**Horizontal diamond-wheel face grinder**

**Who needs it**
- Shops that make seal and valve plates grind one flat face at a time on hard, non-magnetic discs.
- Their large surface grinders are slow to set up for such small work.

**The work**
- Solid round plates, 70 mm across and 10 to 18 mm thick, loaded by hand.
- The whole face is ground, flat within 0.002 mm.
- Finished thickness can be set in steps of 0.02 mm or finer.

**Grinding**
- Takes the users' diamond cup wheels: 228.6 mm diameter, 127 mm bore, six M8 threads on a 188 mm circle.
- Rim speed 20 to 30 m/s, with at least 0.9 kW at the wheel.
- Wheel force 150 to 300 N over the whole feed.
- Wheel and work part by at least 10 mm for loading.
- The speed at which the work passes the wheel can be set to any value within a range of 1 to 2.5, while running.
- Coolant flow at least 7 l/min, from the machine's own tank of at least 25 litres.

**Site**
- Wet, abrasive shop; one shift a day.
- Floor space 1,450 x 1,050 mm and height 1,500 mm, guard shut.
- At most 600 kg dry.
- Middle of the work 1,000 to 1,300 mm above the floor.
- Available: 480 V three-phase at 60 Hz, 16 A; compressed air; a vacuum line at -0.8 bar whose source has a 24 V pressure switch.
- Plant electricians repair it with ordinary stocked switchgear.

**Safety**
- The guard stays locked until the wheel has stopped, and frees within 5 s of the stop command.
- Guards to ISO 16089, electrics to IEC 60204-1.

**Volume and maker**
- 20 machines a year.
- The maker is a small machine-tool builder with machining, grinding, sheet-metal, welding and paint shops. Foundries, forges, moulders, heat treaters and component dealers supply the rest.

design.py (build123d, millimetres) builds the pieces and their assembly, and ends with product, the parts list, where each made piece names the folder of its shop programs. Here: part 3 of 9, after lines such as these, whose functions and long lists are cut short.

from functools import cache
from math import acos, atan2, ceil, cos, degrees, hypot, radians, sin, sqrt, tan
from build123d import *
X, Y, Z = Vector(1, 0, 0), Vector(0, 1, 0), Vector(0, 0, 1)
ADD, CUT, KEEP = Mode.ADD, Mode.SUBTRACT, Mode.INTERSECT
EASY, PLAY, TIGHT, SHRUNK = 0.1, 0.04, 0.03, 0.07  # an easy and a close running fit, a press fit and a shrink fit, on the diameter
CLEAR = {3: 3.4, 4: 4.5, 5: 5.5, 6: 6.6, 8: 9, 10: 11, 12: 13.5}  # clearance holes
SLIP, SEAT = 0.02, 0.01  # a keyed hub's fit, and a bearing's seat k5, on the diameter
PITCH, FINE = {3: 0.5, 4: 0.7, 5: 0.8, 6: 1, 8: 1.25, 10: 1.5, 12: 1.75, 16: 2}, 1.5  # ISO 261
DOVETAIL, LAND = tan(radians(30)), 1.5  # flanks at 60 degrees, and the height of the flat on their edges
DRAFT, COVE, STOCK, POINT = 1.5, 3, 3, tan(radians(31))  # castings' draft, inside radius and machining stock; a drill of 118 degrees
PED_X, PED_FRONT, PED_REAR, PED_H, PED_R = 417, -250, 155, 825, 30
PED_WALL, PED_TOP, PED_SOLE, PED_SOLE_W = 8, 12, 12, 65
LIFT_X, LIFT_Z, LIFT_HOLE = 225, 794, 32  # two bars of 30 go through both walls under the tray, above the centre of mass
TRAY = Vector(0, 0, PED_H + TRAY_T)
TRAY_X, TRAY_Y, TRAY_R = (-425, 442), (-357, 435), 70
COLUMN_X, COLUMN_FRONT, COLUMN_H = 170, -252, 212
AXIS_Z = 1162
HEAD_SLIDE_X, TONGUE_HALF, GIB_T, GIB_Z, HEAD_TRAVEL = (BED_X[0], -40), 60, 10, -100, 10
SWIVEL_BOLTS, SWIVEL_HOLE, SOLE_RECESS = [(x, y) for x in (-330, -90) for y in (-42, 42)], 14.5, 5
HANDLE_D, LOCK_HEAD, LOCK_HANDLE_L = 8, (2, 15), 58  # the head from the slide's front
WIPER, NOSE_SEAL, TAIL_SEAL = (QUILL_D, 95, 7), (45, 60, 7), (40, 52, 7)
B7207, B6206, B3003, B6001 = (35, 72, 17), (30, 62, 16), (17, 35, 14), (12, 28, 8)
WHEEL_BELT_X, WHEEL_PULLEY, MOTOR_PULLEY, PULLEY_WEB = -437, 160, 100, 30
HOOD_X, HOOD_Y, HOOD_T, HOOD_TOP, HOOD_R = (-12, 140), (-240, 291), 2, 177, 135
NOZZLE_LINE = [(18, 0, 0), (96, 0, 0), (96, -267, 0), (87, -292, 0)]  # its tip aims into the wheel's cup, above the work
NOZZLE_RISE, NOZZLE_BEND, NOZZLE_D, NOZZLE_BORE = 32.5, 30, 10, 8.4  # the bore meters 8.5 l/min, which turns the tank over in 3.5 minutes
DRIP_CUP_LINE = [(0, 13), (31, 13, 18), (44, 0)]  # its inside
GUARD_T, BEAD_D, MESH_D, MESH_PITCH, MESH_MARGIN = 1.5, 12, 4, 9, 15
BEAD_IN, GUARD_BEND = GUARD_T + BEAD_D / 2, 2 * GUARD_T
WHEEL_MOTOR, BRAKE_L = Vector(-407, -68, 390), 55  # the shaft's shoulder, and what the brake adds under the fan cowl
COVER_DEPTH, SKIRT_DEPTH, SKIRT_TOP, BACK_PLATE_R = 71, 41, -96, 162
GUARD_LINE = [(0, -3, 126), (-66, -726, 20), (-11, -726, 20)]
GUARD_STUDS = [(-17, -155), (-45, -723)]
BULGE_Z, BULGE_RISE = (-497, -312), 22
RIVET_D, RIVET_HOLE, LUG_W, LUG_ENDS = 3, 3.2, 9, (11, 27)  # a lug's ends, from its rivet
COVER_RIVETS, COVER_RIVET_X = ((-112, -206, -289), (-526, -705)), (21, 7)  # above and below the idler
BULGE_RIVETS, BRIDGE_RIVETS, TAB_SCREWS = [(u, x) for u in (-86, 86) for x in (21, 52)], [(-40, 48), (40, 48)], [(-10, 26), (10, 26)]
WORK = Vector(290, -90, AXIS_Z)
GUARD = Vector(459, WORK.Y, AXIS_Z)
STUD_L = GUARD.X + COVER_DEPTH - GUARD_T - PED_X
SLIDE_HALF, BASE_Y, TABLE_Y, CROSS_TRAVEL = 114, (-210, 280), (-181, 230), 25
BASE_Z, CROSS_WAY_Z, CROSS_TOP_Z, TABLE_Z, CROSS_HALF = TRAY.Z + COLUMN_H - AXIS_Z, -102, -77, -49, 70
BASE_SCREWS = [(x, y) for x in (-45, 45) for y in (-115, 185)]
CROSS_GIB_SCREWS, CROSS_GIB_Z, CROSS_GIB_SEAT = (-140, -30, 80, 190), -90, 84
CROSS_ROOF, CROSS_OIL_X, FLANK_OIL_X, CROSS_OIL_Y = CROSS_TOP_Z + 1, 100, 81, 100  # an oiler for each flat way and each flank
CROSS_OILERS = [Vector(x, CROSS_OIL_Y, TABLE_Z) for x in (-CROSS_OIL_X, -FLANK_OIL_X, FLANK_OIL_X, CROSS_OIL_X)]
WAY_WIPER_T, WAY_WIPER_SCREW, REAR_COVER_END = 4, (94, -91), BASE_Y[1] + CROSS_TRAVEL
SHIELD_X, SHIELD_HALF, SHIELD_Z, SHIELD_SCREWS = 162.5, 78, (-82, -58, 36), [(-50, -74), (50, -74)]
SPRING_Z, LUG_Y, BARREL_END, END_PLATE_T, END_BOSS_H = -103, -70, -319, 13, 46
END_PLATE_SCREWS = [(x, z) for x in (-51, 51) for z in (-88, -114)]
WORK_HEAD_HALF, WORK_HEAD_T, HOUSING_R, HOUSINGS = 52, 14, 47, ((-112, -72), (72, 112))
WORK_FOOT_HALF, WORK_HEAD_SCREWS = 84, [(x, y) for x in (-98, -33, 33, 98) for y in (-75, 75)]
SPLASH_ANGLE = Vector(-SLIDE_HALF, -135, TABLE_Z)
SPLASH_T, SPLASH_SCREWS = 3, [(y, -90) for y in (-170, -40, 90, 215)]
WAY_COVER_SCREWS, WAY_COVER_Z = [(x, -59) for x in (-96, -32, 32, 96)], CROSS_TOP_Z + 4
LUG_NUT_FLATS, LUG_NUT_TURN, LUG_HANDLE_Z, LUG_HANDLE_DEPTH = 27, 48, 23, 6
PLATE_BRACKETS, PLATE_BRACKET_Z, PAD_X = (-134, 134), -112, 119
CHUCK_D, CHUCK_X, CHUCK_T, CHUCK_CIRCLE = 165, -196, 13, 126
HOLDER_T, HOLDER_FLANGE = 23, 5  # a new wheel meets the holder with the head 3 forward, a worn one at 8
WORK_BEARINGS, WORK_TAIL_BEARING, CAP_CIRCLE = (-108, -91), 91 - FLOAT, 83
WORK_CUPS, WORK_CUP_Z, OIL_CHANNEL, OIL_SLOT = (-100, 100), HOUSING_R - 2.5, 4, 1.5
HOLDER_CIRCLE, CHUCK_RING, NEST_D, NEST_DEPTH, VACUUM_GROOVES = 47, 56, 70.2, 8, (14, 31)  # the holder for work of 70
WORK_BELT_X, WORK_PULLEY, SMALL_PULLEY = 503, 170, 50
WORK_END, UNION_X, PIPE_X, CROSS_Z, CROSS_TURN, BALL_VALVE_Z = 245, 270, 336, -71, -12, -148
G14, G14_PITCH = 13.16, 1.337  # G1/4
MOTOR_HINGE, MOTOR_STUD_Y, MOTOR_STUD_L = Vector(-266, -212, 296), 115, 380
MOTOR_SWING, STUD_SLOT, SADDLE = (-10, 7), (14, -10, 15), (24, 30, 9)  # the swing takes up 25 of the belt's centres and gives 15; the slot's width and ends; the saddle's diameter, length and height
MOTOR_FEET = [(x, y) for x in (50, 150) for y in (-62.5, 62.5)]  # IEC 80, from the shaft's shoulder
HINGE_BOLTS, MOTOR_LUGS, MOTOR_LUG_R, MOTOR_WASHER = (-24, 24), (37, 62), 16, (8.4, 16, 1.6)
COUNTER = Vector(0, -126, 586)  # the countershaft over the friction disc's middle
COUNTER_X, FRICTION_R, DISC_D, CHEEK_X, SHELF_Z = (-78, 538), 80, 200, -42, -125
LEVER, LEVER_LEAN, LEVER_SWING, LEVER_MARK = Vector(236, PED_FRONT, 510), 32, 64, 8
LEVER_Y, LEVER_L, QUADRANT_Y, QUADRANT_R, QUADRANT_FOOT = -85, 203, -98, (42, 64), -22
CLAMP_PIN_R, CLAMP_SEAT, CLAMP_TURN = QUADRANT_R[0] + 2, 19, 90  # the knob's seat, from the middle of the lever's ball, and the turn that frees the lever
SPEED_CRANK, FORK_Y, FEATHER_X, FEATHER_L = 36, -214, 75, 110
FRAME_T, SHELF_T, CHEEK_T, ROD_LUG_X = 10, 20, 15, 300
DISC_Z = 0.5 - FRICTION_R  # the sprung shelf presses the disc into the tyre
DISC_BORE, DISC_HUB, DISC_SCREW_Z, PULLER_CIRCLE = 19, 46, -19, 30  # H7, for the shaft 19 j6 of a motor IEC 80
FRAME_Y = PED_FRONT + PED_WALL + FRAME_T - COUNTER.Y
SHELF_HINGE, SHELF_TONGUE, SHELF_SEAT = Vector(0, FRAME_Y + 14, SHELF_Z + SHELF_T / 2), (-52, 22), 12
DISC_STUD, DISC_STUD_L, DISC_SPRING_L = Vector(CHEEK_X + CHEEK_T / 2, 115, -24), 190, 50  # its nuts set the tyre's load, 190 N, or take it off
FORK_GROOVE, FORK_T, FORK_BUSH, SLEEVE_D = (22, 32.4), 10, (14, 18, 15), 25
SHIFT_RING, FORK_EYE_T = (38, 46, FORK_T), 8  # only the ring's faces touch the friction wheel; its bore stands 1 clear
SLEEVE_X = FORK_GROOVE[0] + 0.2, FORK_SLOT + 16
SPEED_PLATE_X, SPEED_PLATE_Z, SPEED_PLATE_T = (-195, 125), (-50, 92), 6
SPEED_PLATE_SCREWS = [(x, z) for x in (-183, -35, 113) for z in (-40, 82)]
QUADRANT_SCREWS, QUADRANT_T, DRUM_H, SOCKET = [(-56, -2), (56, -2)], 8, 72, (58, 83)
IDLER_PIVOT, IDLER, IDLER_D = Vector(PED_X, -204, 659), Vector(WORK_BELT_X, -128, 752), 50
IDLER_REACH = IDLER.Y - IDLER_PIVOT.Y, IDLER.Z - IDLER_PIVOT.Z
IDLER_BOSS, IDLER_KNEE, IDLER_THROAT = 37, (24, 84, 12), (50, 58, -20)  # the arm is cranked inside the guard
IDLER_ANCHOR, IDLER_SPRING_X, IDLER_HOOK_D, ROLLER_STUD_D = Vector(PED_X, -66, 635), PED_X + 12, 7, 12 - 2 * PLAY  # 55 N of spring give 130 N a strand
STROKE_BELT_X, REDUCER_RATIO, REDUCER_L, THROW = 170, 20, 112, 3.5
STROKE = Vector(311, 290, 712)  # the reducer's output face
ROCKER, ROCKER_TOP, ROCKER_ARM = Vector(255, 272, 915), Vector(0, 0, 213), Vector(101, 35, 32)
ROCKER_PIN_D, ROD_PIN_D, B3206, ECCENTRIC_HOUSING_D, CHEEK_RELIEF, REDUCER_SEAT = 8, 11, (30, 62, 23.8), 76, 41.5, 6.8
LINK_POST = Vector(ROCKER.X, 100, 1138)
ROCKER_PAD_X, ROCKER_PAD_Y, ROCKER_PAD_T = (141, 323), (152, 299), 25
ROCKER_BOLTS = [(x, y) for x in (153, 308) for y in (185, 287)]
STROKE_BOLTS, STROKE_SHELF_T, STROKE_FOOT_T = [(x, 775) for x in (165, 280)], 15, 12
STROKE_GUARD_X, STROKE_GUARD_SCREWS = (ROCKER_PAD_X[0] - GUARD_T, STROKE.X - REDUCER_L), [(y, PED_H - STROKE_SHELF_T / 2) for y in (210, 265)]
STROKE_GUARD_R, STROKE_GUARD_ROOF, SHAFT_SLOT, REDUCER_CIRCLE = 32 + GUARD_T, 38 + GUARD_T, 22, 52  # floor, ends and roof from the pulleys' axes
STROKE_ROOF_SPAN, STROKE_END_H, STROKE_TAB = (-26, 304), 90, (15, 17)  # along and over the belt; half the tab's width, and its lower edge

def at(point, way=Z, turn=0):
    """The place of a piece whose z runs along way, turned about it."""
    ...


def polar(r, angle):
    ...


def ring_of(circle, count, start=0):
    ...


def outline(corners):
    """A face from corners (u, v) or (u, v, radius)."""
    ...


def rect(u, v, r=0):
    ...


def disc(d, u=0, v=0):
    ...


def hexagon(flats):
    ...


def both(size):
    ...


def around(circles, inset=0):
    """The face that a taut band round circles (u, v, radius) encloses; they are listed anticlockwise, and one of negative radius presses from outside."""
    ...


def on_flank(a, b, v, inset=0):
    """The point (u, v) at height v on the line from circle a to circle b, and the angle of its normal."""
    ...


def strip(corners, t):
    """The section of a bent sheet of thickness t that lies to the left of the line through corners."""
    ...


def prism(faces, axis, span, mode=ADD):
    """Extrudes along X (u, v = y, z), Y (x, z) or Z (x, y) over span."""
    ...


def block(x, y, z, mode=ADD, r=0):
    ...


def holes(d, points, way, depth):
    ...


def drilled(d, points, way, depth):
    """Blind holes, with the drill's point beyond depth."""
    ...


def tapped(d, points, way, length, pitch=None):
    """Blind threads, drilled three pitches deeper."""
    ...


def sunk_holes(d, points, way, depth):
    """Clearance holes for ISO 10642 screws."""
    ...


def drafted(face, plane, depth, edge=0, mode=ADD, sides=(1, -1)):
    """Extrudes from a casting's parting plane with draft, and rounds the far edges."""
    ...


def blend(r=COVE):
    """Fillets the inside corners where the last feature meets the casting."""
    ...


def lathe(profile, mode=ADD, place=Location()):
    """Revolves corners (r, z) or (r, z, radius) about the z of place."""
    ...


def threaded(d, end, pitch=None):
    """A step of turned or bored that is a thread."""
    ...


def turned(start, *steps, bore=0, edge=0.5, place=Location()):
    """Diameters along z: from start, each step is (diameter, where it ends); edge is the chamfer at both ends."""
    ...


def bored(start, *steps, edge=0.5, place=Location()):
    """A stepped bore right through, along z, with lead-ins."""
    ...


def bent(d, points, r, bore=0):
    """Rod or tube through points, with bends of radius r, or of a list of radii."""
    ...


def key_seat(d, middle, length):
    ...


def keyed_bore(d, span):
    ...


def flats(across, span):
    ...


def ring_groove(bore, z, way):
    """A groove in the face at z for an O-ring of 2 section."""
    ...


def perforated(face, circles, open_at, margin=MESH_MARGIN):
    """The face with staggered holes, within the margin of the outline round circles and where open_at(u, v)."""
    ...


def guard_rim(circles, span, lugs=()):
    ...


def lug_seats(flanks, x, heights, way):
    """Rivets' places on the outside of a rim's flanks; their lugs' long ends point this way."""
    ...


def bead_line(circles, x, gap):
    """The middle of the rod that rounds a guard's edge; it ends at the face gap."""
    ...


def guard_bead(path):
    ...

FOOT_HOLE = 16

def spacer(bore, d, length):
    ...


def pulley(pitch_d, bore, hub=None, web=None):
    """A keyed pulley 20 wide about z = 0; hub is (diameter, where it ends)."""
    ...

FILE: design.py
def make_drip_cup():
    with BuildPart() as p:
        revolve(Plane.XZ * strip(DRIP_CUP_LINE, HOOD_T), Axis.Z)
        block(both(50), (0, 50), (0, 20), CUT)
    return p.part


def make_nozzle():
    with BuildPart() as p:
        bent(NOZZLE_D, NOZZLE_LINE, NOZZLE_BEND, NOZZLE_BORE)
    return p.part


# ---------------------------------------------------------------- cross slide and work head


def cross_flank(z):
    """Half the width of the cross slide's dovetail at height z."""
    return CROSS_HALF + (z - CROSS_WAY_Z) * DOVETAIL

def cross_dovetail(left, right, low, high, land):
    """The section between two of the cross slide's flanks, moved out by left and right; the edges at height land are cut square."""
    heights = [(low, low + LAND), (low + LAND, low + LAND), (high, high)] if land == low else [(low, low), (high - LAND, high - LAND), (high, high - LAND)]
    return outline([(cross_flank(w) + right, z) for z, w in heights] + [(-cross_flank(w) - left, z) for z, w in heights[::-1]])


def cross_base_casting():
    """The base with its faces at size, before it is drilled."""
    front = BASE_Y[0]
    with BuildPart() as p:
        block(both(SLIDE_HALF), BASE_Y, (BASE_Z, CROSS_WAY_Z), r=3)
        prism(cross_dovetail(0, 0, CROSS_WAY_Z, CROSS_TOP_Z, CROSS_TOP_Z), Y, BASE_Y)
        prism(disc(124, 0, SPRING_Z) & rect(both(70), (-200, BASE_Z)), Y, (front, COLUMN_FRONT - WORK.Y - 2))
        for y in PLATE_BRACKETS:
            block((SLIDE_HALF, PAD_X), (y - 24, y + 24), (BASE_Z, CROSS_WAY_Z - 1))
        block(both(18), (front - 20, LUG_Y + 40), (SPRING_Z - 14, CROSS_TOP_Z), CUT, r=16)  # channel for spring and lug
        block(both(18), (COLUMN_FRONT - WORK.Y + 12, LUG_Y + 40), (BASE_Z, CROSS_TOP_Z), CUT, r=16)
        for span in ((-92, 28), (40, 162), (208, BASE_Y[1] - 14)):  # relief
            drafted(rect(both(56), span, 20), Plane.XY.offset(CROSS_TOP_Z), CROSS_TOP_Z - BASE_Z - 14, 6, CUT, sides=(-1,))
    return p.part


def make_cross_base():
    with BuildPart() as p:
        add(cross_base_casting())
        for x in both(CROSS_OIL_X):  # oil grooves
            block((x - 2, x + 2), (TABLE_Y[0] + CROSS_TRAVEL + 5, TABLE_Y[1] - CROSS_TRAVEL - 5), (CROSS_WAY_Z - 1, CROSS_WAY_Z), CUT, r=2)
        tapped(6, [(PAD_X, y, PLATE_BRACKET_Z) for y in PLATE_BRACKETS], -X, 13)
        holes(CLEAR[10], [(x, y, BASE_Z) for x, y in BASE_SCREWS], Z, 50)
        holes(18, [(x, y, CROSS_TOP_Z) for x, y in BASE_SCREWS], -Z, 13)
        drilled(18, [(x, y, BASE_Z) for x, y in BASE_SCREWS], Z, SOLE_RECESS)  # clear of the bed's thread rims
        tapped(6, [(x, BASE_Y[0], z) for x, z in END_PLATE_SCREWS], Y, 16)
    return p.part


def cross_table_casting():
    """The table with its faces at size, before it is drilled."""
    with BuildPart() as p:
        block(both(SLIDE_HALF), TABLE_Y, (CROSS_WAY_Z, TABLE_Z), r=2)
        prism(cross_dovetail(SLIP, GIB_T + 0.5, CROSS_WAY_Z, CROSS_ROOF, CROSS_WAY_Z), Y, TABLE_Y, CUT)
        block(both(SLIDE_HALF), both(WORK_FOOT_HALF), (TABLE_Z - WORK_HEAD_T, TABLE_Z), CUT)
    return p.part


def make_cross_table():
    seat = TABLE_Z - WORK_HEAD_T
    with BuildPart() as p:
        add(cross_table_casting())
        holes(6, [(x, y, seat) for x, y in WORK_HEAD_SCREWS if abs(x) < CROSS_HALF], -Z, seat - CROSS_ROOF)
        tapped(6, [(x, y, seat) for x, y in WORK_HEAD_SCREWS if abs(x) > CROSS_HALF], -Z, 14)
        tapped(5, SPLASH_ANGLE + X * FOOT_HOLE, -Z, 12)
        holes(12, (0, LUG_Y, CROSS_ROOF), Z, 30)
        holes(16, (LINK_POST.X - WORK.X, LINK_POST.Y - WORK.Y, CROSS_ROOF), Z, 30)
        holes(6, [(SLIDE_HALF, y, CROSS_GIB_Z) for y in CROSS_GIB_SCREWS], -X, 32)
        tapped(5, [(-SLIDE_HALF, y, z) for y, z in SPLASH_SCREWS], X, 12)
        for y, way in zip(TABLE_Y, (Y, -Y)):
            tapped(5, [(x, y, z) for x, z in WAY_COVER_SCREWS], way, 12)
            tapped(5, [(x, y, WAY_WIPER_SCREW[1]) for x in both(WAY_WIPER_SCREW[0])], way, 10)
        tapped(6, CROSS_OILERS, -Z, 8)
        for x, level in ((CROSS_OIL_X, CROSS_WAY_Z), (FLANK_OIL_X, CROSS_ROOF)):
            holes(4, [(side, CROSS_OIL_Y, TABLE_Z) for side in both(x)], -Z, TABLE_Z - level)
        tapped(5, [(SLIDE_HALF, y, z) for y, z in SHIELD_SCREWS], -X, 12)
    return p.part


def make_cross_gib():
    low, high = CROSS_WAY_Z + 0.5, CROSS_ROOF
    back = [(cross_flank(w) + GIB_T, z) for z, w in ((low, low), (high - LAND, high - LAND), (high, high - LAND))]
    face = [(cross_flank(w) + SLIP, z) for z, w in ((high, high), (low + LAND, low + LAND), (low, low + LAND))]
    with BuildPart() as p:
        prism(outline(back + face), Y, TABLE_Y)
        holes(6.5, [(CROSS_GIB_SEAT, y, CROSS_GIB_Z) for y in CROSS_GIB_SCREWS], X, GIB_T)
    return p.part


def end_plate_casting():
    """Parted in the middle of its flange."""
    parting, half, top = Plane.XY.offset(END_PLATE_T / 2), END_PLATE_T / 2, END_BOSS_H + STOCK
    with BuildSketch() as flange:
        add([rect(both(61), (BASE_Z - SPRING_Z, 25), 2), disc(104) & rect(both(60), (-60, -10))])
        fillet(flange.vertices().filter_by_position(Axis.X, -52, 52), COVE)
    with BuildPart() as p:
        lathe([(0, half), (70, half), (70, END_PLATE_T), (24.6, END_PLATE_T, COVE), (24.1, 32, 1), (22.1, 32, 1), (21.7, top), (0, top)])
        drafted(flange.face(), parting, top, mode=KEEP, sides=(1,))
        drafted(flange.face(), parting, half + STOCK, sides=(-1,))
    return p.part


def make_end_plate():
    screws = [(x, z - SPRING_Z, END_PLATE_T) for x, z in END_PLATE_SCREWS]
    with BuildPart() as p:
        add(end_plate_casting())
        block(both(70), both(70), (0, END_BOSS_H), KEEP)
        bored(-1, (24, 16), threaded(30, END_BOSS_H, FINE))
        holes(CLEAR[6], screws, -Z, END_PLATE_T)
        holes(11, screws, -Z, 6)
    return p.part


def make_spring_barrel():
    length = BASE_Y[0] - 16 - BARREL_END
    with BuildPart() as p:
        turned(0, threaded(30, 33, FINE), (30, length), edge=1.5)
        bored(0, (14, length), edge=0.3)
        lathe([(0, 0), (12.3, 0), (12, 0.3), (12, length - 16), (0, length - 16)], CUT)
    return p.part


def make_spring_rod():
    with BuildPart() as p:
        turned(0, (14 + TIGHT, LUG_Y + 32 - BARREL_END), edge=1)
    return p.part


def make_spring_lug():
    top = TABLE_Z - SPRING_Z
    with BuildPart() as p:
        turned(-13, (30, CROSS_ROOF - SPRING_Z), (12 - PLAY, top - 4), threaded(10, top + 18))
        flats(20, (-13, 14))
        holes(14.5, (0, -15, 0), Y, 30)
    return p.part


def make_lug_nut():
    with BuildPart() as p:
        lathe([(0, 0), (16.5, 0), (17, 0.5), (17, 2.5), (16.5, 3), (7.5, 3), (7.5, 14), (12.6, 14), (15.6, 17), (15.6, 28), (11.6, 32), (0, 32)])
        prism(disc(40) - hexagon(LUG_NUT_FLATS), Z, (10, 32), CUT)
        tapped(10, (0, 0, 0), Z, 21)
        holes(HANDLE_D, (0, -LUG_NUT_FLATS / 2, LUG_HANDLE_Z), Y, LUG_HANDLE_DEPTH + 1)
    return p.part


def make_way_cover():
    front, roof = TABLE_Y[0], WAY_COVER_Z
    with BuildPart() as p:
        prism(strip([(BASE_Y[0], roof), (front, roof, 6), (front, TABLE_Z)], 3), X, (-SLIDE_HALF, SLIDE_HALF - 6))
        prism(strip([(SLIDE_HALF, CROSS_WAY_Z + 1), (SLIDE_HALF, roof + 3, 6), (SLIDE_HALF - 8, roof + 3)], 3), Y, (BASE_Y[0], front - 7))
        holes(CLEAR[5], [(x, front, z) for x, z in WAY_COVER_SCREWS], -Y, 3)
    return p.part


def make_rear_way_cover():
    """Roofs the rear ways over the whole stroke."""
    rear, half, top, r = TABLE_Y[1], SLIDE_HALF - 2, WAY_COVER_Z + GUARD_T, GUARD_BEND
    with BuildPart() as p:
        prism(strip([(half, CROSS_WAY_Z + 1), (half, top, r), (-half, top, r), (-half, CROSS_WAY_Z + 1)], GUARD_T), Y, (rear + 9, REAR_COVER_END))
        prism(strip([(rear, TABLE_Z), (rear, WAY_COVER_Z, r), (rear + 9, WAY_COVER_Z)], GUARD_T), X, both(half - r - 2))
        holes(CLEAR[5], [(x, rear, z) for x, z in WAY_COVER_SCREWS], Y, GUARD_T)
    return p.part


def make_slot_shield():
    """Rides with the table, and keeps the back plate's slot shut round the spindle."""
    low, step, top = SHIELD_Z
    with BuildPart() as p:
        prism(strip([(SHIELD_X, top), (SHIELD_X, step, GUARD_BEND - GUARD_T), (SLIDE_HALF, step, GUARD_BEND), (SLIDE_HALF, low)], GUARD_T), Y, both(SHIELD_HALF))
        holes(NOSE_SEAL[0] + 4, X * SHIELD_X, X, GUARD_T)
        holes(CLEAR[5], [(SLIDE_HALF, y, z) for y, z in SHIELD_SCREWS], X, GUARD_T)
    return p.part


def make_splash_plate():
    front, rear = BASE_Y[0], TABLE_Y[1] + 20
    with BuildPart() as p:
        prism(outline([(front, BASE_Z + 2), (rear, BASE_Z + 2), (rear, 79, 20), (-82, 79, 20), (front, 48, 4)]), Z, (0, SPLASH_T))
        holes(2 * HOUSING_R, (0, 0, 0), Z, SPLASH_T)
        holes(CLEAR[5], SPLASH_SCREWS, Z, SPLASH_T)
    return p.part


def make_splash_angle():
    with BuildPart() as p:
        prism(strip([(0, 28), (0, 0, 6), (26, 0)], SPLASH_T), Y, both(15))
        holes(CLEAR[5], (FOOT_HOLE, 0, 0), Z, SPLASH_T)
    return p.part


def work_head_casting():
    """Parted at y = 0."""
    (left, inner_left), (inner_right, right) = HOUSINGS
    end = right + STOCK + 2
    arch = around([(WORK_HEAD_HALF, TABLE_Z - 1, 0), (0, 0, HOUSING_R), (-WORK_HEAD_HALF, TABLE_Z - 1, 0)])
    with BuildPart() as p:
        drafted(rect(both(end + 20), (TABLE_Z - WORK_HEAD_T - STOCK - 2.5, TABLE_Z + STOCK + 1.5)), Plane.XZ, WORK_FOOT_HALF + STOCK)
        for face, *span in ((arch, -end - 5, inner_left), (arch, inner_right, end + 5), (disc(76), left, inner_left + 5), (disc(76), inner_right - 5, right)):
            with BuildPart():
                drafted(rect(span, both(60)), Plane.XZ, WORK_HEAD_HALF)
                prism(face, X, both(130), KEEP)
            blend()
        drafted(rect(both(end), both(80)), Plane.XZ, WORK_FOOT_HALF + STOCK, mode=KEEP)
    return p.part


def make_work_head():
    (left, _), (_, right) = HOUSINGS
    sole, shoulder = TABLE_Z - WORK_HEAD_T, WORK_BEARINGS[1] + B7207[2]
    with BuildPart() as p:
        add(work_head_casting())
        block((left, right), both(WORK_FOOT_HALF - SLIP), (sole, 60), KEEP)
        for side in (-1, 1):  # seats for the screws and the nut
            block((left, right), (side * (WORK_HEAD_HALF + 0.5), side * WORK_FOOT_HALF), (TABLE_Z, 0), CUT)
        bored(left, (B7207[1], shoulder), (62, shoulder + 2), (45, WORK_TAIL_BEARING - 3), (B7207[1], right), edge=0, place=at((0, 0, 0), X))  # seats H6 for 7207 and 6207
        for x, way in ((left, X), (right, -X)):
            tapped(4, [(x, y, z) for y, z in ring_of(CAP_CIRCLE, 4, 45)], way, 11)
        holes(8, [(x, 0, 0) for x in WORK_CUPS], Z, HOUSING_R)  # M8 x 1
        holes(16, [(x, 0, WORK_CUP_Z) for x in WORK_CUPS], Z, STOCK)
        for span in ((left, WORK_CUPS[0]), (WORK_CUPS[1], right)):  # the oil's way past the outer rings
            prism(disc(OIL_CHANNEL, 0, B7207[1] / 2), X, span, CUT)
        holes(CLEAR[6], [(x, y, sole) for x, y in WORK_HEAD_SCREWS], Z, WORK_HEAD_T)
        holes(CLEAR[12], (0, LUG_Y, sole), Z, WORK_HEAD_T)
    return p.part


def make_work_cap():
    """At the nose its spigot clamps the outer rings; the slot across it lets the oil in."""
    spigot = HOUSINGS[0][0] - WORK_BEARINGS[0]
    with BuildPart() as p:
        turned(spigot, (B7207[1] - PLAY, 0), (2 * HOUSING_R - 2, 8))
        bored(spigot, (62, spigot + 1), (NOSE_SEAL[1], NOSE_SEAL[2] - 2), (NOSE_SEAL[0] + 1, 8))
        block(both(OIL_CHANNEL / 2), both(HOUSING_R), (spigot, spigot + OIL_SLOT), CUT)
        holes(CLEAR[4], ring_of(CAP_CIRCLE, 4, 45), Z, 8)
    return p.part


def make_work_spindle():
    (nose, second), (bore, _, wide), pulley = WORK_BEARINGS, B7207, WORK_BELT_X - WORK.X
    with BuildPart() as p:
        turned(
            CHUCK_X + 26, threaded(36, CHUCK_X + 46, 2), (38 - SLIP, CHUCK_X + 56), (37.4, CHUCK_X + 58), (NOSE_SEAL[0], nose), (bore - 0.6, nose + 2),
            (bore + SEAT, second + wide), (bore - 0.6, WORK_TAIL_BEARING - 4), (bore - SEAT, pulley + 9), threaded(bore, WORK_END, FINE), bore=8,  # the nose bearings slip over the tail; the nut clamps all three rings
        )
        tapped(16, (0, 0, WORK_END), -Z, 18, FINE)
        key_seat(bore, pulley - 1, 16)
    return p.part


def make_work_sleeve():
    return spacer(35.1, 44, WORK_TAIL_BEARING - WORK_BEARINGS[1] - B7207[2])


def make_flinger():
    with BuildPart() as p:
        turned(0, (58, 10), (52, 16), bore=44 - SHRUNK, edge=1)
    return p.part


def make_work_spacer():
    return spacer(35.1, NOSE_SEAL[0], WORK_BELT_X - WORK.X - 10 - WORK_TAIL_BEARING - B7207[2])


def make_work_pulley():
    return pulley(WORK_PULLEY, 35, web=PULLEY_WEB)


def make_work_nut():
    with BuildPart() as p:
        turned(0, (58, 6), (52, 14), (46, 21), bore=35, edge=1)
        flats(46, (6, 14))
    return p.part


def make_union_adaptor():
    length = UNION_X - WORK_END
    with BuildPart() as p:
        turned(-16, threaded(16, 0, FINE), (38, length), bore=8, edge=1)
        flats(34, (length - 12, length))
        tapped(G14, (0, 0, length), -Z, 13, G14_PITCH)  # G1/4
        ring_groove(20, 0, 1)
    return p.part


def make_chuck_back():
    with BuildPart() as p:
        turned(CHUCK_T, (CHUCK_D, 25), (60, 58))
        holes(8, (0, 0, CHUCK_T), Z, 9)
        lathe([(0, 22), (18.3, 22), (18.3, 26), (18, 26), (18, 45), (19, 45), (19, 57.5), (19.5, 58), (0, 58)], CUT)  # M36 x 2 and its register
        holes(8, ring_of(CHUCK_CIRCLE, 4, 15), Z, 25)
        ring_groove(CHUCK_RING, CHUCK_T, 1)
    return p.part


def make_chuck_plate():
    with BuildPart() as p:
        turned(0, (CHUCK_D, CHUCK_T), bore=8)
        holes(CLEAR[8], ring_of(CHUCK_CIRCLE, 4, 15), Z, CHUCK_T)
        holes(15, ring_of(CHUCK_CIRCLE, 4, 15), Z, 8.5)
        holes(6, ring_of(112, 8, 37.5) + ring_of(144, 4, 60) + ring_of(100, 4, 60) + ring_of(122, 4, 60) + ring_of(152, 4, 15), Z, CHUCK_T)  # for fixtures
        holes(4, ring_of(HOLDER_CIRCLE, 3), Z, CHUCK_T)
    return p.part


def make_work_holder():
    """The vacuum holds the work on the floor of its nest, whose rim takes the wheel's drag; it is so deep that work which has lost its vacuum cocks in it and can't tip out."""
    grooves = NEST_DEPTH, NEST_DEPTH + 1
    with BuildPart() as p:
        turned(0, (76, HOLDER_T - HOLDER_FLANGE), (88, HOLDER_T))
        bored(0, (NEST_D, NEST_DEPTH), (8, HOLDER_T))
        prism([(disc(2 * r + 2) - disc(2 * r - 2)).face() for r in VACUUM_GROOVES], Z, grooves, CUT)
        block(both(1), both(VACUUM_GROOVES[1]), grooves, CUT)
        sunk_holes(4, [(x, y, NEST_DEPTH) for x, y in ring_of(HOLDER_CIRCLE, 3)], Z, HOLDER_T)
        ring_groove(CHUCK_RING, HOLDER_T, -1)  # outside the screws' holes
    return p.part


# ---------------------------------------------------------------- right belt guard

COVER_LUGS = [seat for heights, x, way in zip(COVER_RIVETS, COVER_RIVET_X, (-X, X)) for seat in lug_seats((GUARD_LINE[:2], GUARD_LINE[::-2]), x, heights, way)]
*BULGE_MIDDLE, BULGE_ANGLE = on_flank(*GUARD_LINE[:2], sum(BULGE_Z) / 2)
BULGE_PLACE = at((0, *BULGE_MIDDLE), X, BULGE_ANGLE - 90)
BULGE_SEATS = [Plane(BULGE_PLACE * at((u, GUARD_T, x), Y)) for u, x in BULGE_RIVETS]


def make_skirt_back():
    """Shuts the belt off from the skirt's open top and from its notches for the tray."""
    floor, r = TRAY.Z - AXIS_Z - 28, GUARD_BEND
    front, rear = (on_flank(*pair, floor, GUARD_T)[0] for pair in (GUARD_LINE[:2], GUARD_LINE[::-2]))
    with BuildPart() as p:
        prism(around(GUARD_LINE, GUARD_T) & rect(both(200), (floor + r + 1, SKIRT_TOP - 1)), X, (-GUARD_T, 0))
        prism(strip([(-SKIRT_DEPTH, floor), (0, floor, r), (0, floor + r + 1)], GUARD_T), Y, (front + 0.5, rear - 0.5))
        holes(20, (0, *GUARD_STUDS[0]), -X, GUARD_T)
        holes(LUG_W + 4, [(0, seat.origin.Y, seat.origin.Z) for seat in COVER_LUGS if seat.origin.Z > floor], -X, GUARD_T)
    return p.part


def make_back_plate():
    low = SKIRT_TOP + 2
    with BuildPart() as p:
        prism(outline([(BACK_PLATE_R, low), (BACK_PLATE_R, 149, BACK_PLATE_R), (-BACK_PLATE_R, 149, BACK_PLATE_R), (-BACK_PLATE_R, low)]), Z, (0, 2))
        block(both(48), both(25), (0, 2), CUT, r=25)
    return p.part


def make_plate_bracket():
    shelf = SKIRT_TOP + 2 - PLATE_BRACKET_Z
    with BuildPart() as p:
        prism(strip([(GUARD.X - WORK.X - PAD_X - 1, shelf), (0, shelf, 4), (0, -10)], 2), Y, both(24))
        holes(CLEAR[6], (0, 0, 0), X, 2)
    return p.part


def make_guard_skirt():
    tray, pivot = TRAY.Z - AXIS_Z, IDLER_PIVOT.Z - AXIS_Z
    with BuildPart() as p:
        guard_rim(GUARD_LINE, (-SKIRT_DEPTH, 0))
        block((-SKIRT_DEPTH, 0), both(200), (SKIRT_TOP - 1, 200), CUT)
        block((-SKIRT_DEPTH, -28), both(200), (BASE_Z - 8, 0), CUT)
        block((-SKIRT_DEPTH, TRAY_X[1] - GUARD.X + 10), both(200), (tray - 22, tray + 28), CUT)
        block((-20, 0), (-200, -60), (pivot - 6, pivot + 122), CUT)  # for the idler's arm
    return p.part


def cover_seam():
    """Rim and bead close in a weld at the bottom."""
    u, v = (GUARD_LINE[1][0] + GUARD_LINE[2][0]) / 2, GUARD_LINE[1][1]
    return rect((u - 0.1, u + 0.1), (v - 40, v))


def make_cover_rim():
    idler, pivot = IDLER.Z - AXIS_Z, IDLER_PIVOT.Z - AXIS_Z
    with BuildPart() as p:
        guard_rim(GUARD_LINE, (0, COVER_DEPTH - BEAD_IN), COVER_LUGS + BULGE_SEATS)
        prism(cover_seam(), X, (0, COVER_DEPTH), CUT)
        block((0, 58), (-200, -60), (idler - 32, idler + 32), CUT)  # for the idler
        block((0, 14), (-200, -60), (pivot - 8, pivot + 8), CUT)  # for a spanner on its bolt
    return p.part


def cover_bead_line():
    return bead_line(GUARD_LINE, COVER_DEPTH - BEAD_IN, cover_seam())


def make_cover_bead():
    return guard_bead(cover_bead_line())


def make_cover_face():
    (_, slot_z), knob = GUARD_STUDS
    shaft = COUNTER.Y - GUARD.Y, COUNTER.Z - AXIS_Z
    openings = [(0, -5, 0, 65), (-12, slot_z, 50, 6), (*shaft, 18, 23), (*knob, 0, 5.5)]  # middle, half the straight, radius
    rivets = [(shaft[0] + y, shaft[1] + z) for y, z in BRIDGE_RIVETS]
    sheet = around(GUARD_LINE, BEAD_IN) - [rect((u - half - r, u + half + r), (v - r, v + r), r) for u, v, half, r in openings] - [disc(RIVET_HOLE, *spot) for spot in rivets]
    openings += [(*spot, 0, 1.5 * RIVET_D) for spot in rivets]
    mesh = perforated(sheet.face(), GUARD_LINE, lambda y, z: all(hypot(max(abs(y - u) - half, 0), z - v) > r + 3.5 for u, v, half, r in openings))
    with BuildPart() as p:
        prism(mesh, Z, (0, GUARD_T))
    return p.part


def make_idler_bulge():
    half = (BULGE_Z[1] - BULGE_Z[0]) / 2
    slope = (BULGE_RISE + 8) / (half - 16)
    with BuildPart() as p:
        prism(strip([(-half, 0), (16 - half, 0, 16), (0, BULGE_RISE + 8, 110), (half - 16, 0, 16), (half, 0)], GUARD_T), Z, (-SKIRT_DEPTH, 62))
        block((-half - 1, -16), (-1, 40), (-SKIRT_DEPTH, 0), CUT)
        prism(outline([(43, -1), (half + 1, -1), (half + 1, 39), (43 + 40 * slope, 39)]), Z, (-SKIRT_DEPTH, 0), CUT)
        block((-half - 1, 6 - half), (-1, 40), (0, 14), CUT)
        holes(RIVET_HOLE, [(u, 0, x) for u, x in BULGE_RIVETS], Y, GUARD_T)
    return p.part


def make_shaft_bridge():
    with BuildPart() as p:
        prism(strip([(0, 62), (0, 30, 4), (19, 30, 2), (19, -30, 2), (0, -30)], GUARD_T), Y, both(50))
        holes(RIVET_HOLE, [(0, y, z) for y, z in BRIDGE_RIVETS], X, GUARD_T)
    return p.part


def make_guard_stud():
    with BuildPart() as p:
        turned(-16, threaded(10, 0), (16, STUD_L), threaded(10, STUD_L + 17))
        flats(13, (10, 24))
    return p.part


def idler_arm_casting():
    """Parted in the middle of the arm."""
    parting = Plane.XY.offset(IDLER_BOSS - 5)
    with BuildPart() as p:
        drafted(around([(0, 0, 14), IDLER_THROAT, (*IDLER_REACH, 11), IDLER_KNEE]), parting, 5 + STOCK)
        drafted(disc(29), parting, 5 + STOCK, sides=(1,))
        drafted(disc(29), parting, IDLER_BOSS - 5 + STOCK, sides=(-1,))
        fillet(p.edges(Select.NEW).filter_by(GeomType.CIRCLE).sort_by(Axis.Z)[0], COVE)
    return p.part


def make_idler_arm():
    with BuildPart() as p:
        add(idler_arm_casting())
        block(both(200), both(200), (0, IDLER_BOSS), KEEP)
        holes(32, (*IDLER_REACH, IDLER_BOSS - 10), -Z, 5)
        holes(FORK_BUSH[1], (0, 0, 0), Z, IDLER_BOSS)
        holes(12, IDLER_REACH, Z, IDLER_BOSS)
    return p.part


def make_idler_bolt():
    """Its shoulder seats on the pedestal, and leaves the arm free to swing."""
    with BuildPart() as p:
        turned(-16, threaded(10, 0), (FORK_BUSH[0] - PLAY, IDLER_BOSS + 0.2), (21.6, IDLER_BOSS + 7), edge=1)
        prism(hexagon(19), Z, (-16, IDLER_BOSS + 7), KEEP)
    return p.part


def make_idler_stud():
    hook, arm = IDLER_SPRING_X - IDLER.X, PED_X + IDLER_BOSS - IDLER.X
    with BuildPart() as p:
        turned(
            hook - 4, (10, hook - 1.5), (IDLER_HOOK_D, hook + 1.5), (10, arm - 10), (12 + TIGHT, arm),
            (16, -8), (B6001[0] + SEAT, 8), (11.5, 9.1), (B6001[0] - 0.1, 11),  # groove for DIN 471
        )
    return p.part


def make_idler():
    with BuildPart() as p:
        turned(-10, (IDLER_D, 11))
        bored(-10, (24, -8), (B6001[1] - SLIP, 8), (29.4, 9.3), (B6001[1], 11), edge=0.3)  # seat N7 for 6001, groove for DIN 472
    return p.part


# ---------------------------------------------------------------- motor mount and variator


def make_motor_hinge():
    wall = PED_FRONT + PED_WALL - MOTOR_HINGE.Y
    with BuildPart() as p:
        prism(outline([(wall, -15), (15, -15, 12), (15, 15, 12), (wall, 15)]), X, both(39))
        holes(16, (-39, 0, 0), X, 78)
        tapped(8, [(x, wall, 0) for x in HINGE_BOLTS], Y, 14.5)
    return p.part


def motor_plate_casting():
    """Parted just under the motor's seat; its two lugs run on as ribs."""
    top = WHEEL_MOTOR.Z - MOTOR_HINGE.Z - 80
    sole, (inner, outer), r = top - 12, MOTOR_LUGS, MOTOR_LUG_R
    ribs = [c for left, right in ((-outer - 2, -inner), (inner, outer + 2)) for c in ((left, sole, 4), (left + 0.6, -20), (right - 0.6, -20), (right, sole, 4))]
    plan = [(-115, 22, 12), (-outer, 22, 6), (-outer, -r, 4), (outer, -r, 4), (outer, 18, 12), (70, 34, 12), (70, 240, 30), (20, 354, 10), (-20, 354, 10), (-115, 240, 30)]
    with BuildPart() as p:
        prism(outline([(-120, top + STOCK), (-120, sole), *ribs, (120, sole), (120, top + STOCK)]), Y, (-20, 360))
        prism(around([(0, 0, r + 1), (110, -13, 4), (218, sole + 4, 4), (218, 40, 4), (-18, 40, 4)]) + rect((0, 360), (sole, 40)), X, both(120), KEEP)
        drafted(outline(plan), Plane.XY.offset(top - STOCK), 32, mode=KEEP)
    return p.part


def make_motor_plate():
    motor, stud, (width, near, far) = WHEEL_MOTOR - MOTOR_HINGE, MOTOR_STUD_Y - MOTOR_HINGE.Y, STUD_SLOT
    top = motor.Z - 80
    with BuildPart() as p:
        add(motor_plate_casting())
        block(both(200), both(400), (top, top + STOCK), CUT)
        block(both(39.5), (-40, 26), both(30), CUT, r=8.5)
        prism(disc(16), X, both(MOTOR_LUGS[1]), CUT)
        holes(8, [(motor.X + x, motor.Y + y, top) for x, y in MOTOR_FEET], -Z, 12)  # IEC 80 base
        block(both(width / 2), (stud + near, stud + far), (top - 12, top), CUT, r=width / 2)
    return p.part


def make_tension_saddle():
    """Its round back lets the motor plate tilt between the tension nuts."""
    d, length, height = SADDLE
    with BuildPart() as p:
        prism(disc(d, 0, d / 2), X, both(length / 2))
        block(both(length), both(d), (height, d), CUT)
        holes(CLEAR[12], (0, 0, 0), Z, height)
    return p.part


def make_motor_pin():
    with BuildPart() as p:
        turned(-MOTOR_LUGS[1], (16 - 2 * PLAY, 42), (16 + TIGHT, MOTOR_LUGS[1]))
    return p.part


def make_motor_pulley():
    return pulley(MOTOR_PULLEY, 19, hub=(40, 30))


def make_drive_frame():
    """The wall plate of a weldment that is bored and tapped as one."""
    lever = LEVER - COUNTER
    with BuildPart() as p:
        prism(rect((-70, lever.X + SPEED_PLATE_X[1]), (SHELF_Z - 8, 22), 8), Y, (FRAME_Y - FRAME_T, FRAME_Y))
        holes(20, (lever.X, FRAME_Y, lever.Z), -Y, FRAME_T)
        holes(6, [(lever.X + x, FRAME_Y, lever.Z + z) for x, z in SPEED_PLATE_SCREWS], -Y, FRAME_T)
    return p.part


def motor_shelf_blank():
    (left, right), front, neck, rear = SHELF_TONGUE, SHELF_HINGE.Y - 10, SHELF_HINGE.Y + 20, DISC_STUD.Y + 15
    with BuildPart() as p:
        prism(outline([(left, front), (right, front), (right, neck, 3), (70, neck, 12), (70, rear, 12), (-70, rear, 12), (-70, neck, 12), (left, neck, 3)]), Z, (SHELF_Z, SHELF_Z + SHELF_T))
        holes(76, (0, 0, SHELF_Z), Z, SHELF_T)
    return p.part


def make_motor_shelf():
    """Hinged on the frame and sprung at its tail, it lifts motor and disc against the tyre."""
    screws = ring_of(100, 4, 45)
    with BuildPart() as p:
        add(motor_shelf_blank())
        holes(80, (0, 0, SHELF_Z), Z, SHELF_T)  # IEC 80 B14
        holes(CLEAR[6], [(x, y, SHELF_Z) for x, y in screws], Z, SHELF_T)
        holes(11, [(x, y, SHELF_Z + SHELF_SEAT) for x, y in screws], Z, SHELF_T)
        holes(CLEAR[8], (DISC_STUD.X, DISC_STUD.Y, SHELF_Z), Z, SHELF_T)
        for x, way in zip(SHELF_TONGUE, (X, -X)):
            drilled(ROD_PIN_D, SHELF_HINGE + X * x, way, 23)
    return p.part

def make_bearing_cheek():
    end = DISC_STUD.Y + 12
    with BuildPart() as p:
        prism(outline([(FRAME_Y, -45), (0, -45, 20), (62, DISC_STUD.Z, 15), (end, DISC_STUD.Z, 4), (end, 6, 4), (0, 33, 40), (FRAME_Y, 20)]), X, (CHEEK_X, CHEEK_X + CHEEK_T))
        holes(30, (CHEEK_X, 0, 0), X, CHEEK_T)
        holes(10, [(CHEEK_X, y, 0) for y in both(45)], X, CHEEK_T)  # UCFL 204
        holes(FORK_BUSH[0], (CHEEK_X, FORK_Y - COUNTER.Y, 0), X, CHEEK_T)
        tapped(6, DISC_STUD, Z, 16)
    return p.part


def make_rod_lug():
    rod = FORK_Y - COUNTER.Y
    with BuildPart() as p:
        prism(outline([(FRAME_Y, -15), (rod + 15, -15, 15), (rod + 15, 15, 15), (FRAME_Y, 15)]), X, (ROD_LUG_X, ROD_LUG_X + CHEEK_T))
        holes(FORK_BUSH[0], (ROD_LUG_X, rod, 0), X, CHEEK_T)
    return p.part


def make_friction_disc():
    """It slides onto the motor's keyed shaft; the tyre presses it on the shoulder, and a set screw holds it there."""
    with BuildPart() as p:
        turned(SHELF_Z - DISC_Z, (DISC_HUB, -12), (DISC_D, 0), bore=DISC_BORE)
        keyed_bore(DISC_BORE, (SHELF_Z - DISC_Z, 0))
        holes(6, Z * DISC_SCREW_Z, X, DISC_HUB / 2)
        tapped(6, ring_of(PULLER_CIRCLE, 2, 45), -Z, 12)  # for a puller
    return p.part


def make_spring_seat():
    with BuildPart() as p:
        prism(disc(24) - disc(CLEAR[6]), Z, (0, 3))
    return p.part


def make_countershaft():
    with BuildPart() as p:
        turned(COUNTER_X[0], (20 - 0.03, COUNTER_X[1]), edge=1)
        key_seat(20, FEATHER_X, FEATHER_L)
        for x in (STROKE_BELT_X + 7, WORK_BELT_X + 7):
            key_seat(20, x, 28)
    return p.part


def make_friction_wheel():
    end = FORK_GROOVE[1] + 10
    with BuildPart() as p:
        turned(-8, (2 * FRICTION_R - 16, 8), (48, FORK_GROOVE[0]), (36 - 2 * PLAY, FORK_GROOVE[1]), threaded(33, end, 1), bore=20)
        block(both(3.04), (0, 12.8), (-8, end), CUT)  # slides on its key, DIN 6885
    return p.part


def make_shift_collar():
    with BuildPart() as p:
        turned(0, (50, 10), bore=33)
        flats(46, (0, 10))
    return p.part


def make_small_pulley():
    return pulley(SMALL_PULLEY, 20, hub=(40, 24))


def make_reducer_pulley():
    return pulley(SMALL_PULLEY, 14, hub=(34, 24))


def make_speed_fork():
    """Its eye carries the shift ring round the friction wheel's hub; its rod lies at the origin."""
    shaft, left = COUNTER.Y - FORK_Y, SLEEVE_X[0] + (FORK_T - FORK_EYE_T) / 2
    with BuildPart() as p:
        prism(around([(9, 8, 0), (9, -8, 0), (shaft, 0, 30)]) - disc(SLEEVE_D), X, (left, left + FORK_EYE_T))
        holes(SHIFT_RING[1], (left, shaft, 0), X, FORK_EYE_T)
    return p.part


def make_shift_ring():
    bore, seat, width = SHIFT_RING
    return spacer(bore, seat + SHRUNK, width)


def make_fork_sleeve():
    with BuildPart() as p:
        turned(SLEEVE_X[0], (SLEEVE_D, SLEEVE_X[1]), bore=16, edge=0)
        for z, way in zip(SLEEVE_X, (Z, -Z)):
            holes(FORK_BUSH[1], (0, 0, z), way, FORK_BUSH[2])
    return p.part


def make_fork_tongue():
    """Its slot takes the crank's pin."""
    with BuildPart() as p:
        prism(rect(both(16), (-66, -SLEEVE_D / 2)), Y, (-3, FORK_T - 3))
        prism(rect(both(5.05), (-80, -32), 5), Y, (-3, FORK_T - 3), CUT)
    return p.part


def make_fork_rod():
    with BuildPart() as p:
        turned(CHEEK_X, (FORK_BUSH[0] + TIGHT, CHEEK_X + CHEEK_T), (FORK_BUSH[0] - PLAY, ROD_LUG_X + CHEEK_T))
    return p.part


def make_speed_crank():
    with BuildPart() as p:
        prism(around([(0, 0, 18), (0, SPEED_CRANK, 11)]), Z, (0, 14))
        holes(20, (0, 0, 0), Z, 14)
        holes(10, (0, SPEED_CRANK, 0), Z, 14)
        holes(5, (-18, 0, 7), X, 36)
    return p.part


def speed_plate_casting():
    """Parted in the middle of the plate."""
    (inner, outer), half = QUADRANT_R, SPEED_PLATE_T / 2
    parting = Plane.XY.offset(half)
    with BuildPart() as p:
        for side, depth in ((1, half), (-1, half + STOCK)):
            drafted(rect(SPEED_PLATE_X, SPEED_PLATE_Z, 6), parting, depth, sides=(side,))
        drafted(((disc(2 * outer + 5) - disc(2 * inner + 7)) & rect(both(100), (QUADRANT_FOOT - 2.5, 100))).face(), parting, STOCK - QUADRANT_Y - half, sides=(1,))
        blend(5)
        drafted(disc(44), parting, DRUM_H + 1, sides=(1,))
        blend(5)
    return p.part


def make_speed_plate():
    top, apex = -QUADRANT_Y, -12 / sin(radians(LEVER_SWING))
    with BuildPart() as p:
        add(speed_plate_casting())
        block(both(300), both(300), (0, top), KEEP)
        notch = outline([(0, apex), *((u, apex + v) for u, v in (polar(200, 90 - LEVER_SWING), polar(200, 90 + LEVER_SWING)))])  # the lever's socket ends on its two faces
        prism(notch - disc(60), Z, (DRUM_H, top), CUT)
        holes(60, (0, 0, DRUM_H + 0.8), Z, top)
        holes(20, (0, 0, 0), Z, top)
        sunk_holes(6, [(x, y, SPEED_PLATE_T) for x, y in SPEED_PLATE_SCREWS], -Z, SPEED_PLATE_T)
        tapped(5, [(x, y, top) for x, y in QUADRANT_SCREWS], -Z, 12)
    return p.part


def quadrant_blank():
    inner, outer = QUADRANT_R
    with BuildPart() as p:
        prism((disc(2 * outer) - disc(2 * inner)) & rect(both(outer), (QUADRANT_FOOT, outer)), Z, (0, QUADRANT_T))
    return p.part


def make_quadrant():
    _, outer = QUADRANT_R
    with BuildPart() as p:
        add(quadrant_blank())
        prism(disc(2 * CLAMP_PIN_R + 4.1), Z, (0, 4), CUT)  # a smooth step behind, for the clamp's pin
        prism([Rot(0, 0, LEVER_MARK * k) * rect(both(0.5), (outer - 9, outer - 3), 0.5) for k in range(-10, 11)], Z, (QUADRANT_T - 0.3, QUADRANT_T), CUT)
        sunk_holes(5, [(x, y, QUADRANT_T) for x, y in QUADRANT_SCREWS], -Z, QUADRANT_T)
    return p.part


def make_lever_shaft():
    with BuildPart() as p:
        turned(-32.2, (20 - PLAY, -LEVER_Y - 12), (20 + TIGHT + SEAT, 24 - LEVER_Y), edge=1)
        holes(5, (-10, 0, -25.2), X, 20)
    return p.part


def lever_hub_casting():
    """Parted through the axes of hub and socket; the ends are cones, for draft."""
    with BuildPart() as p:
        lathe([(0, -17.5), (21, -14), (21, 12, 2), (16, 13, 2), (16, 24), (0, 27)])
        lathe([(0, 0), (11.5, 0), (11.5, SOCKET[1] + 2), (0, SOCKET[1] + 4.5)], place=at((0, 0, 0), Y))
        blend(1.5)
    return p.part


def make_lever_hub():
    with BuildPart() as p:
        add(lever_hub_casting())
        block(both(30), (-30, SOCKET[1]), (-12, 22), KEEP)
        holes(20, (0, 0, -12), Z, 34)
        holes(8.2, (0, 17, 0), Y, 70)
        holes(16, (0, SOCKET[0], 0), Y, 30)
        block(both(2.1), (CLAMP_PIN_R - 2.6, CLAMP_PIN_R + 2.6), (0, 13), CUT, r=2)
    return p.part


def make_lever_tube():
    with BuildPart() as p:
        turned(SOCKET[0], (16 + TIGHT, LEVER_L + 5))
        holes(8.2, (0, 0, 0), Z, LEVER_L + 5)
    return p.part


def make_lever_ball():
    with BuildPart() as p:
        Sphere(21)
        block(both(21), both(21), (CLAMP_SEAT, 22), CUT)
        holes(16, (0, 0, 5), -Z, 30)
        holes(8.2, (0, 0, 0), Z, 30)
    return p.part


def make_clamp_rod():
    """The knob draws it outward, and its pin against the quadrant's step."""
    with BuildPart() as p:
        turned(36, (8, LEVER_L + CLAMP_SEAT - 3), threaded(5, LEVER_L + CLAMP_SEAT + 7))
        holes(4, (0, -4, CLAMP_PIN_R), Y, 8)
    return p.part


def make_clamp_knob():
    with BuildPart() as p:
        turned(0, (16, 3), (22, 14), edge=1)
        tapped(5, (0, 0, 0), Z, 9)
    return p.part


# ---------------------------------------------------------------- stroke drive

CRANK_PIN = Vector(ROCKER.X + ROCKER_ARM.X, STROKE.Y + THROW, STROKE.Z)
ROD_RUN, LINK_RUN = ROCKER + ROCKER_ARM - CRANK_PIN, ROCKER + ROCKER_TOP - LINK_POST
BRACKET_X, BRACKET_CORNER = [x - STROKE.X for x in ROCKER_PAD_X], Vector(STROKE.X, PED_REAR + STROKE_FOOT_T, PED_H - STROKE_SHELF_T) - STROKE


def make_stroke_bracket():
    """The shelf under the tray; foot and cheek are welded to it."""
    top = PED_H - STROKE.Z
    with BuildPart() as p:
        block(BRACKET_X, (PED_REAR - STROKE.Y, 12), (BRACKET_CORNER.Z, top))
        holes(8, [Vector(x, y, PED_H) - STROKE for x, y in ROCKER_BOLTS], -Z, STROKE_SHELF_T)
        tapped(5, [Vector(ROCKER_PAD_X[0], y, z) - STROKE for y, z in STROKE_GUARD_SCREWS], X, 12)
    return p.part


def make_bracket_foot():
    with BuildPart() as p:
        block(BRACKET_X, (PED_REAR - STROKE.Y, BRACKET_CORNER.Y), (45, BRACKET_CORNER.Z))
        holes(CLEAR[8], [Vector(x, PED_REAR, z) - STROKE for x, z in STROKE_BOLTS], Y, STROKE_FOOT_T)
        prism(around([(LIFT_X - STROKE.X, z - STROKE.Z, LIFT_HOLE / 2 + 1) for z in (LIFT_Z, PED_H)]), Y, (PED_REAR - STROKE.Y, BRACKET_CORNER.Y), CUT)  # for the lifting bar
    return p.part


def make_reducer_cheek():
    (_, wall, top), t, screws = BRACKET_CORNER, BRACKET_X[1], ring_of(REDUCER_CIRCLE, 4, 45)
    with BuildPart() as p:
        prism(around([(0, 0, ECCENTRIC_HOUSING_D / 2 + 4), (12, top, 0), (wall, top, 0), (wall, 45, 0)]), X, (0, t))
        holes(40, (0, 0, 0), X, t)  # planetary 60 mount
        holes(CHEEK_RELIEF, (t, 0, 0), -X, 1)  # clear of the bearing's inner ring
        holes(CLEAR[5], [(0, y, z) for y, z in screws], X, t)
        holes(9, [(REDUCER_SEAT, y, z) for y, z in screws], X, t)
    return p.part


def make_eccentric_housing():
    """Its bearing takes the stroke rod's force off the reducer's shaft. It is welded on rough, and bored in one setting with the reducer's register."""
    with BuildPart() as p:
        turned(0, (ECCENTRIC_HOUSING_D, ceil(B3206[2])), bore=B3206[1] - SLIP)  # seat N7 for 3206
    return p.part


STROKE_SPAN = Vector(STROKE.Y - COUNTER.Y, STROKE.Z - COUNTER.Z)
STROKE_RISE = degrees(atan2(STROKE_SPAN.Y, STROKE_SPAN.X))


def level(face):
    """A face in the machine's y and z, for the stroke guard, which is drawn from the countershaft along its belt."""
    return Rot(0, 0, -STROKE_RISE) * Pos(-COUNTER.Y, -COUNTER.Z) * face


def make_stroke_guard():
    """Cheek, floor and ends of the case round the stroke belt; it goes on from below."""
    left, right, out, roof, r = STROKE_GUARD_X[0], STROKE_GUARD_X[1] - GUARD_T - 1, STROKE_GUARD_R, STROKE_GUARD_ROOF, GUARD_BEND
    rear, flat = STROKE_SPAN.length + out, r + 1 - out
    cheek = rect((flat, rear - r - 1), (flat, 200)) - (rect(both(rear), (roof, 200)) - level(rect((PED_REAR + 3, rear), (0, PED_H - 1))))
    with BuildPart() as p:
        prism(cheek, X, (left, left + GUARD_T))
        prism(strip([(left, flat), (left, -out, r), (right, -out)], GUARD_T), Y, (flat, rear - r - 1))
        prism(strip([(left, flat), (left, -out, r), (right, -out)], GUARD_T), Z, (flat, roof))
        prism(strip([(right, rear), (left, rear, r), (left, rear - r - 1)], GUARD_T), Z, (flat, STROKE_END_H))
        prism(rect(both(SHAFT_SLOT / 2), (-SHAFT_SLOT / 2, 60), SHAFT_SLOT / 2), X, STROKE_GUARD_X, CUT)
        prism([level(disc(CLEAR[5], y, z)) for y, z in STROKE_GUARD_SCREWS], X, STROKE_GUARD_X, CUT)
    return p.part
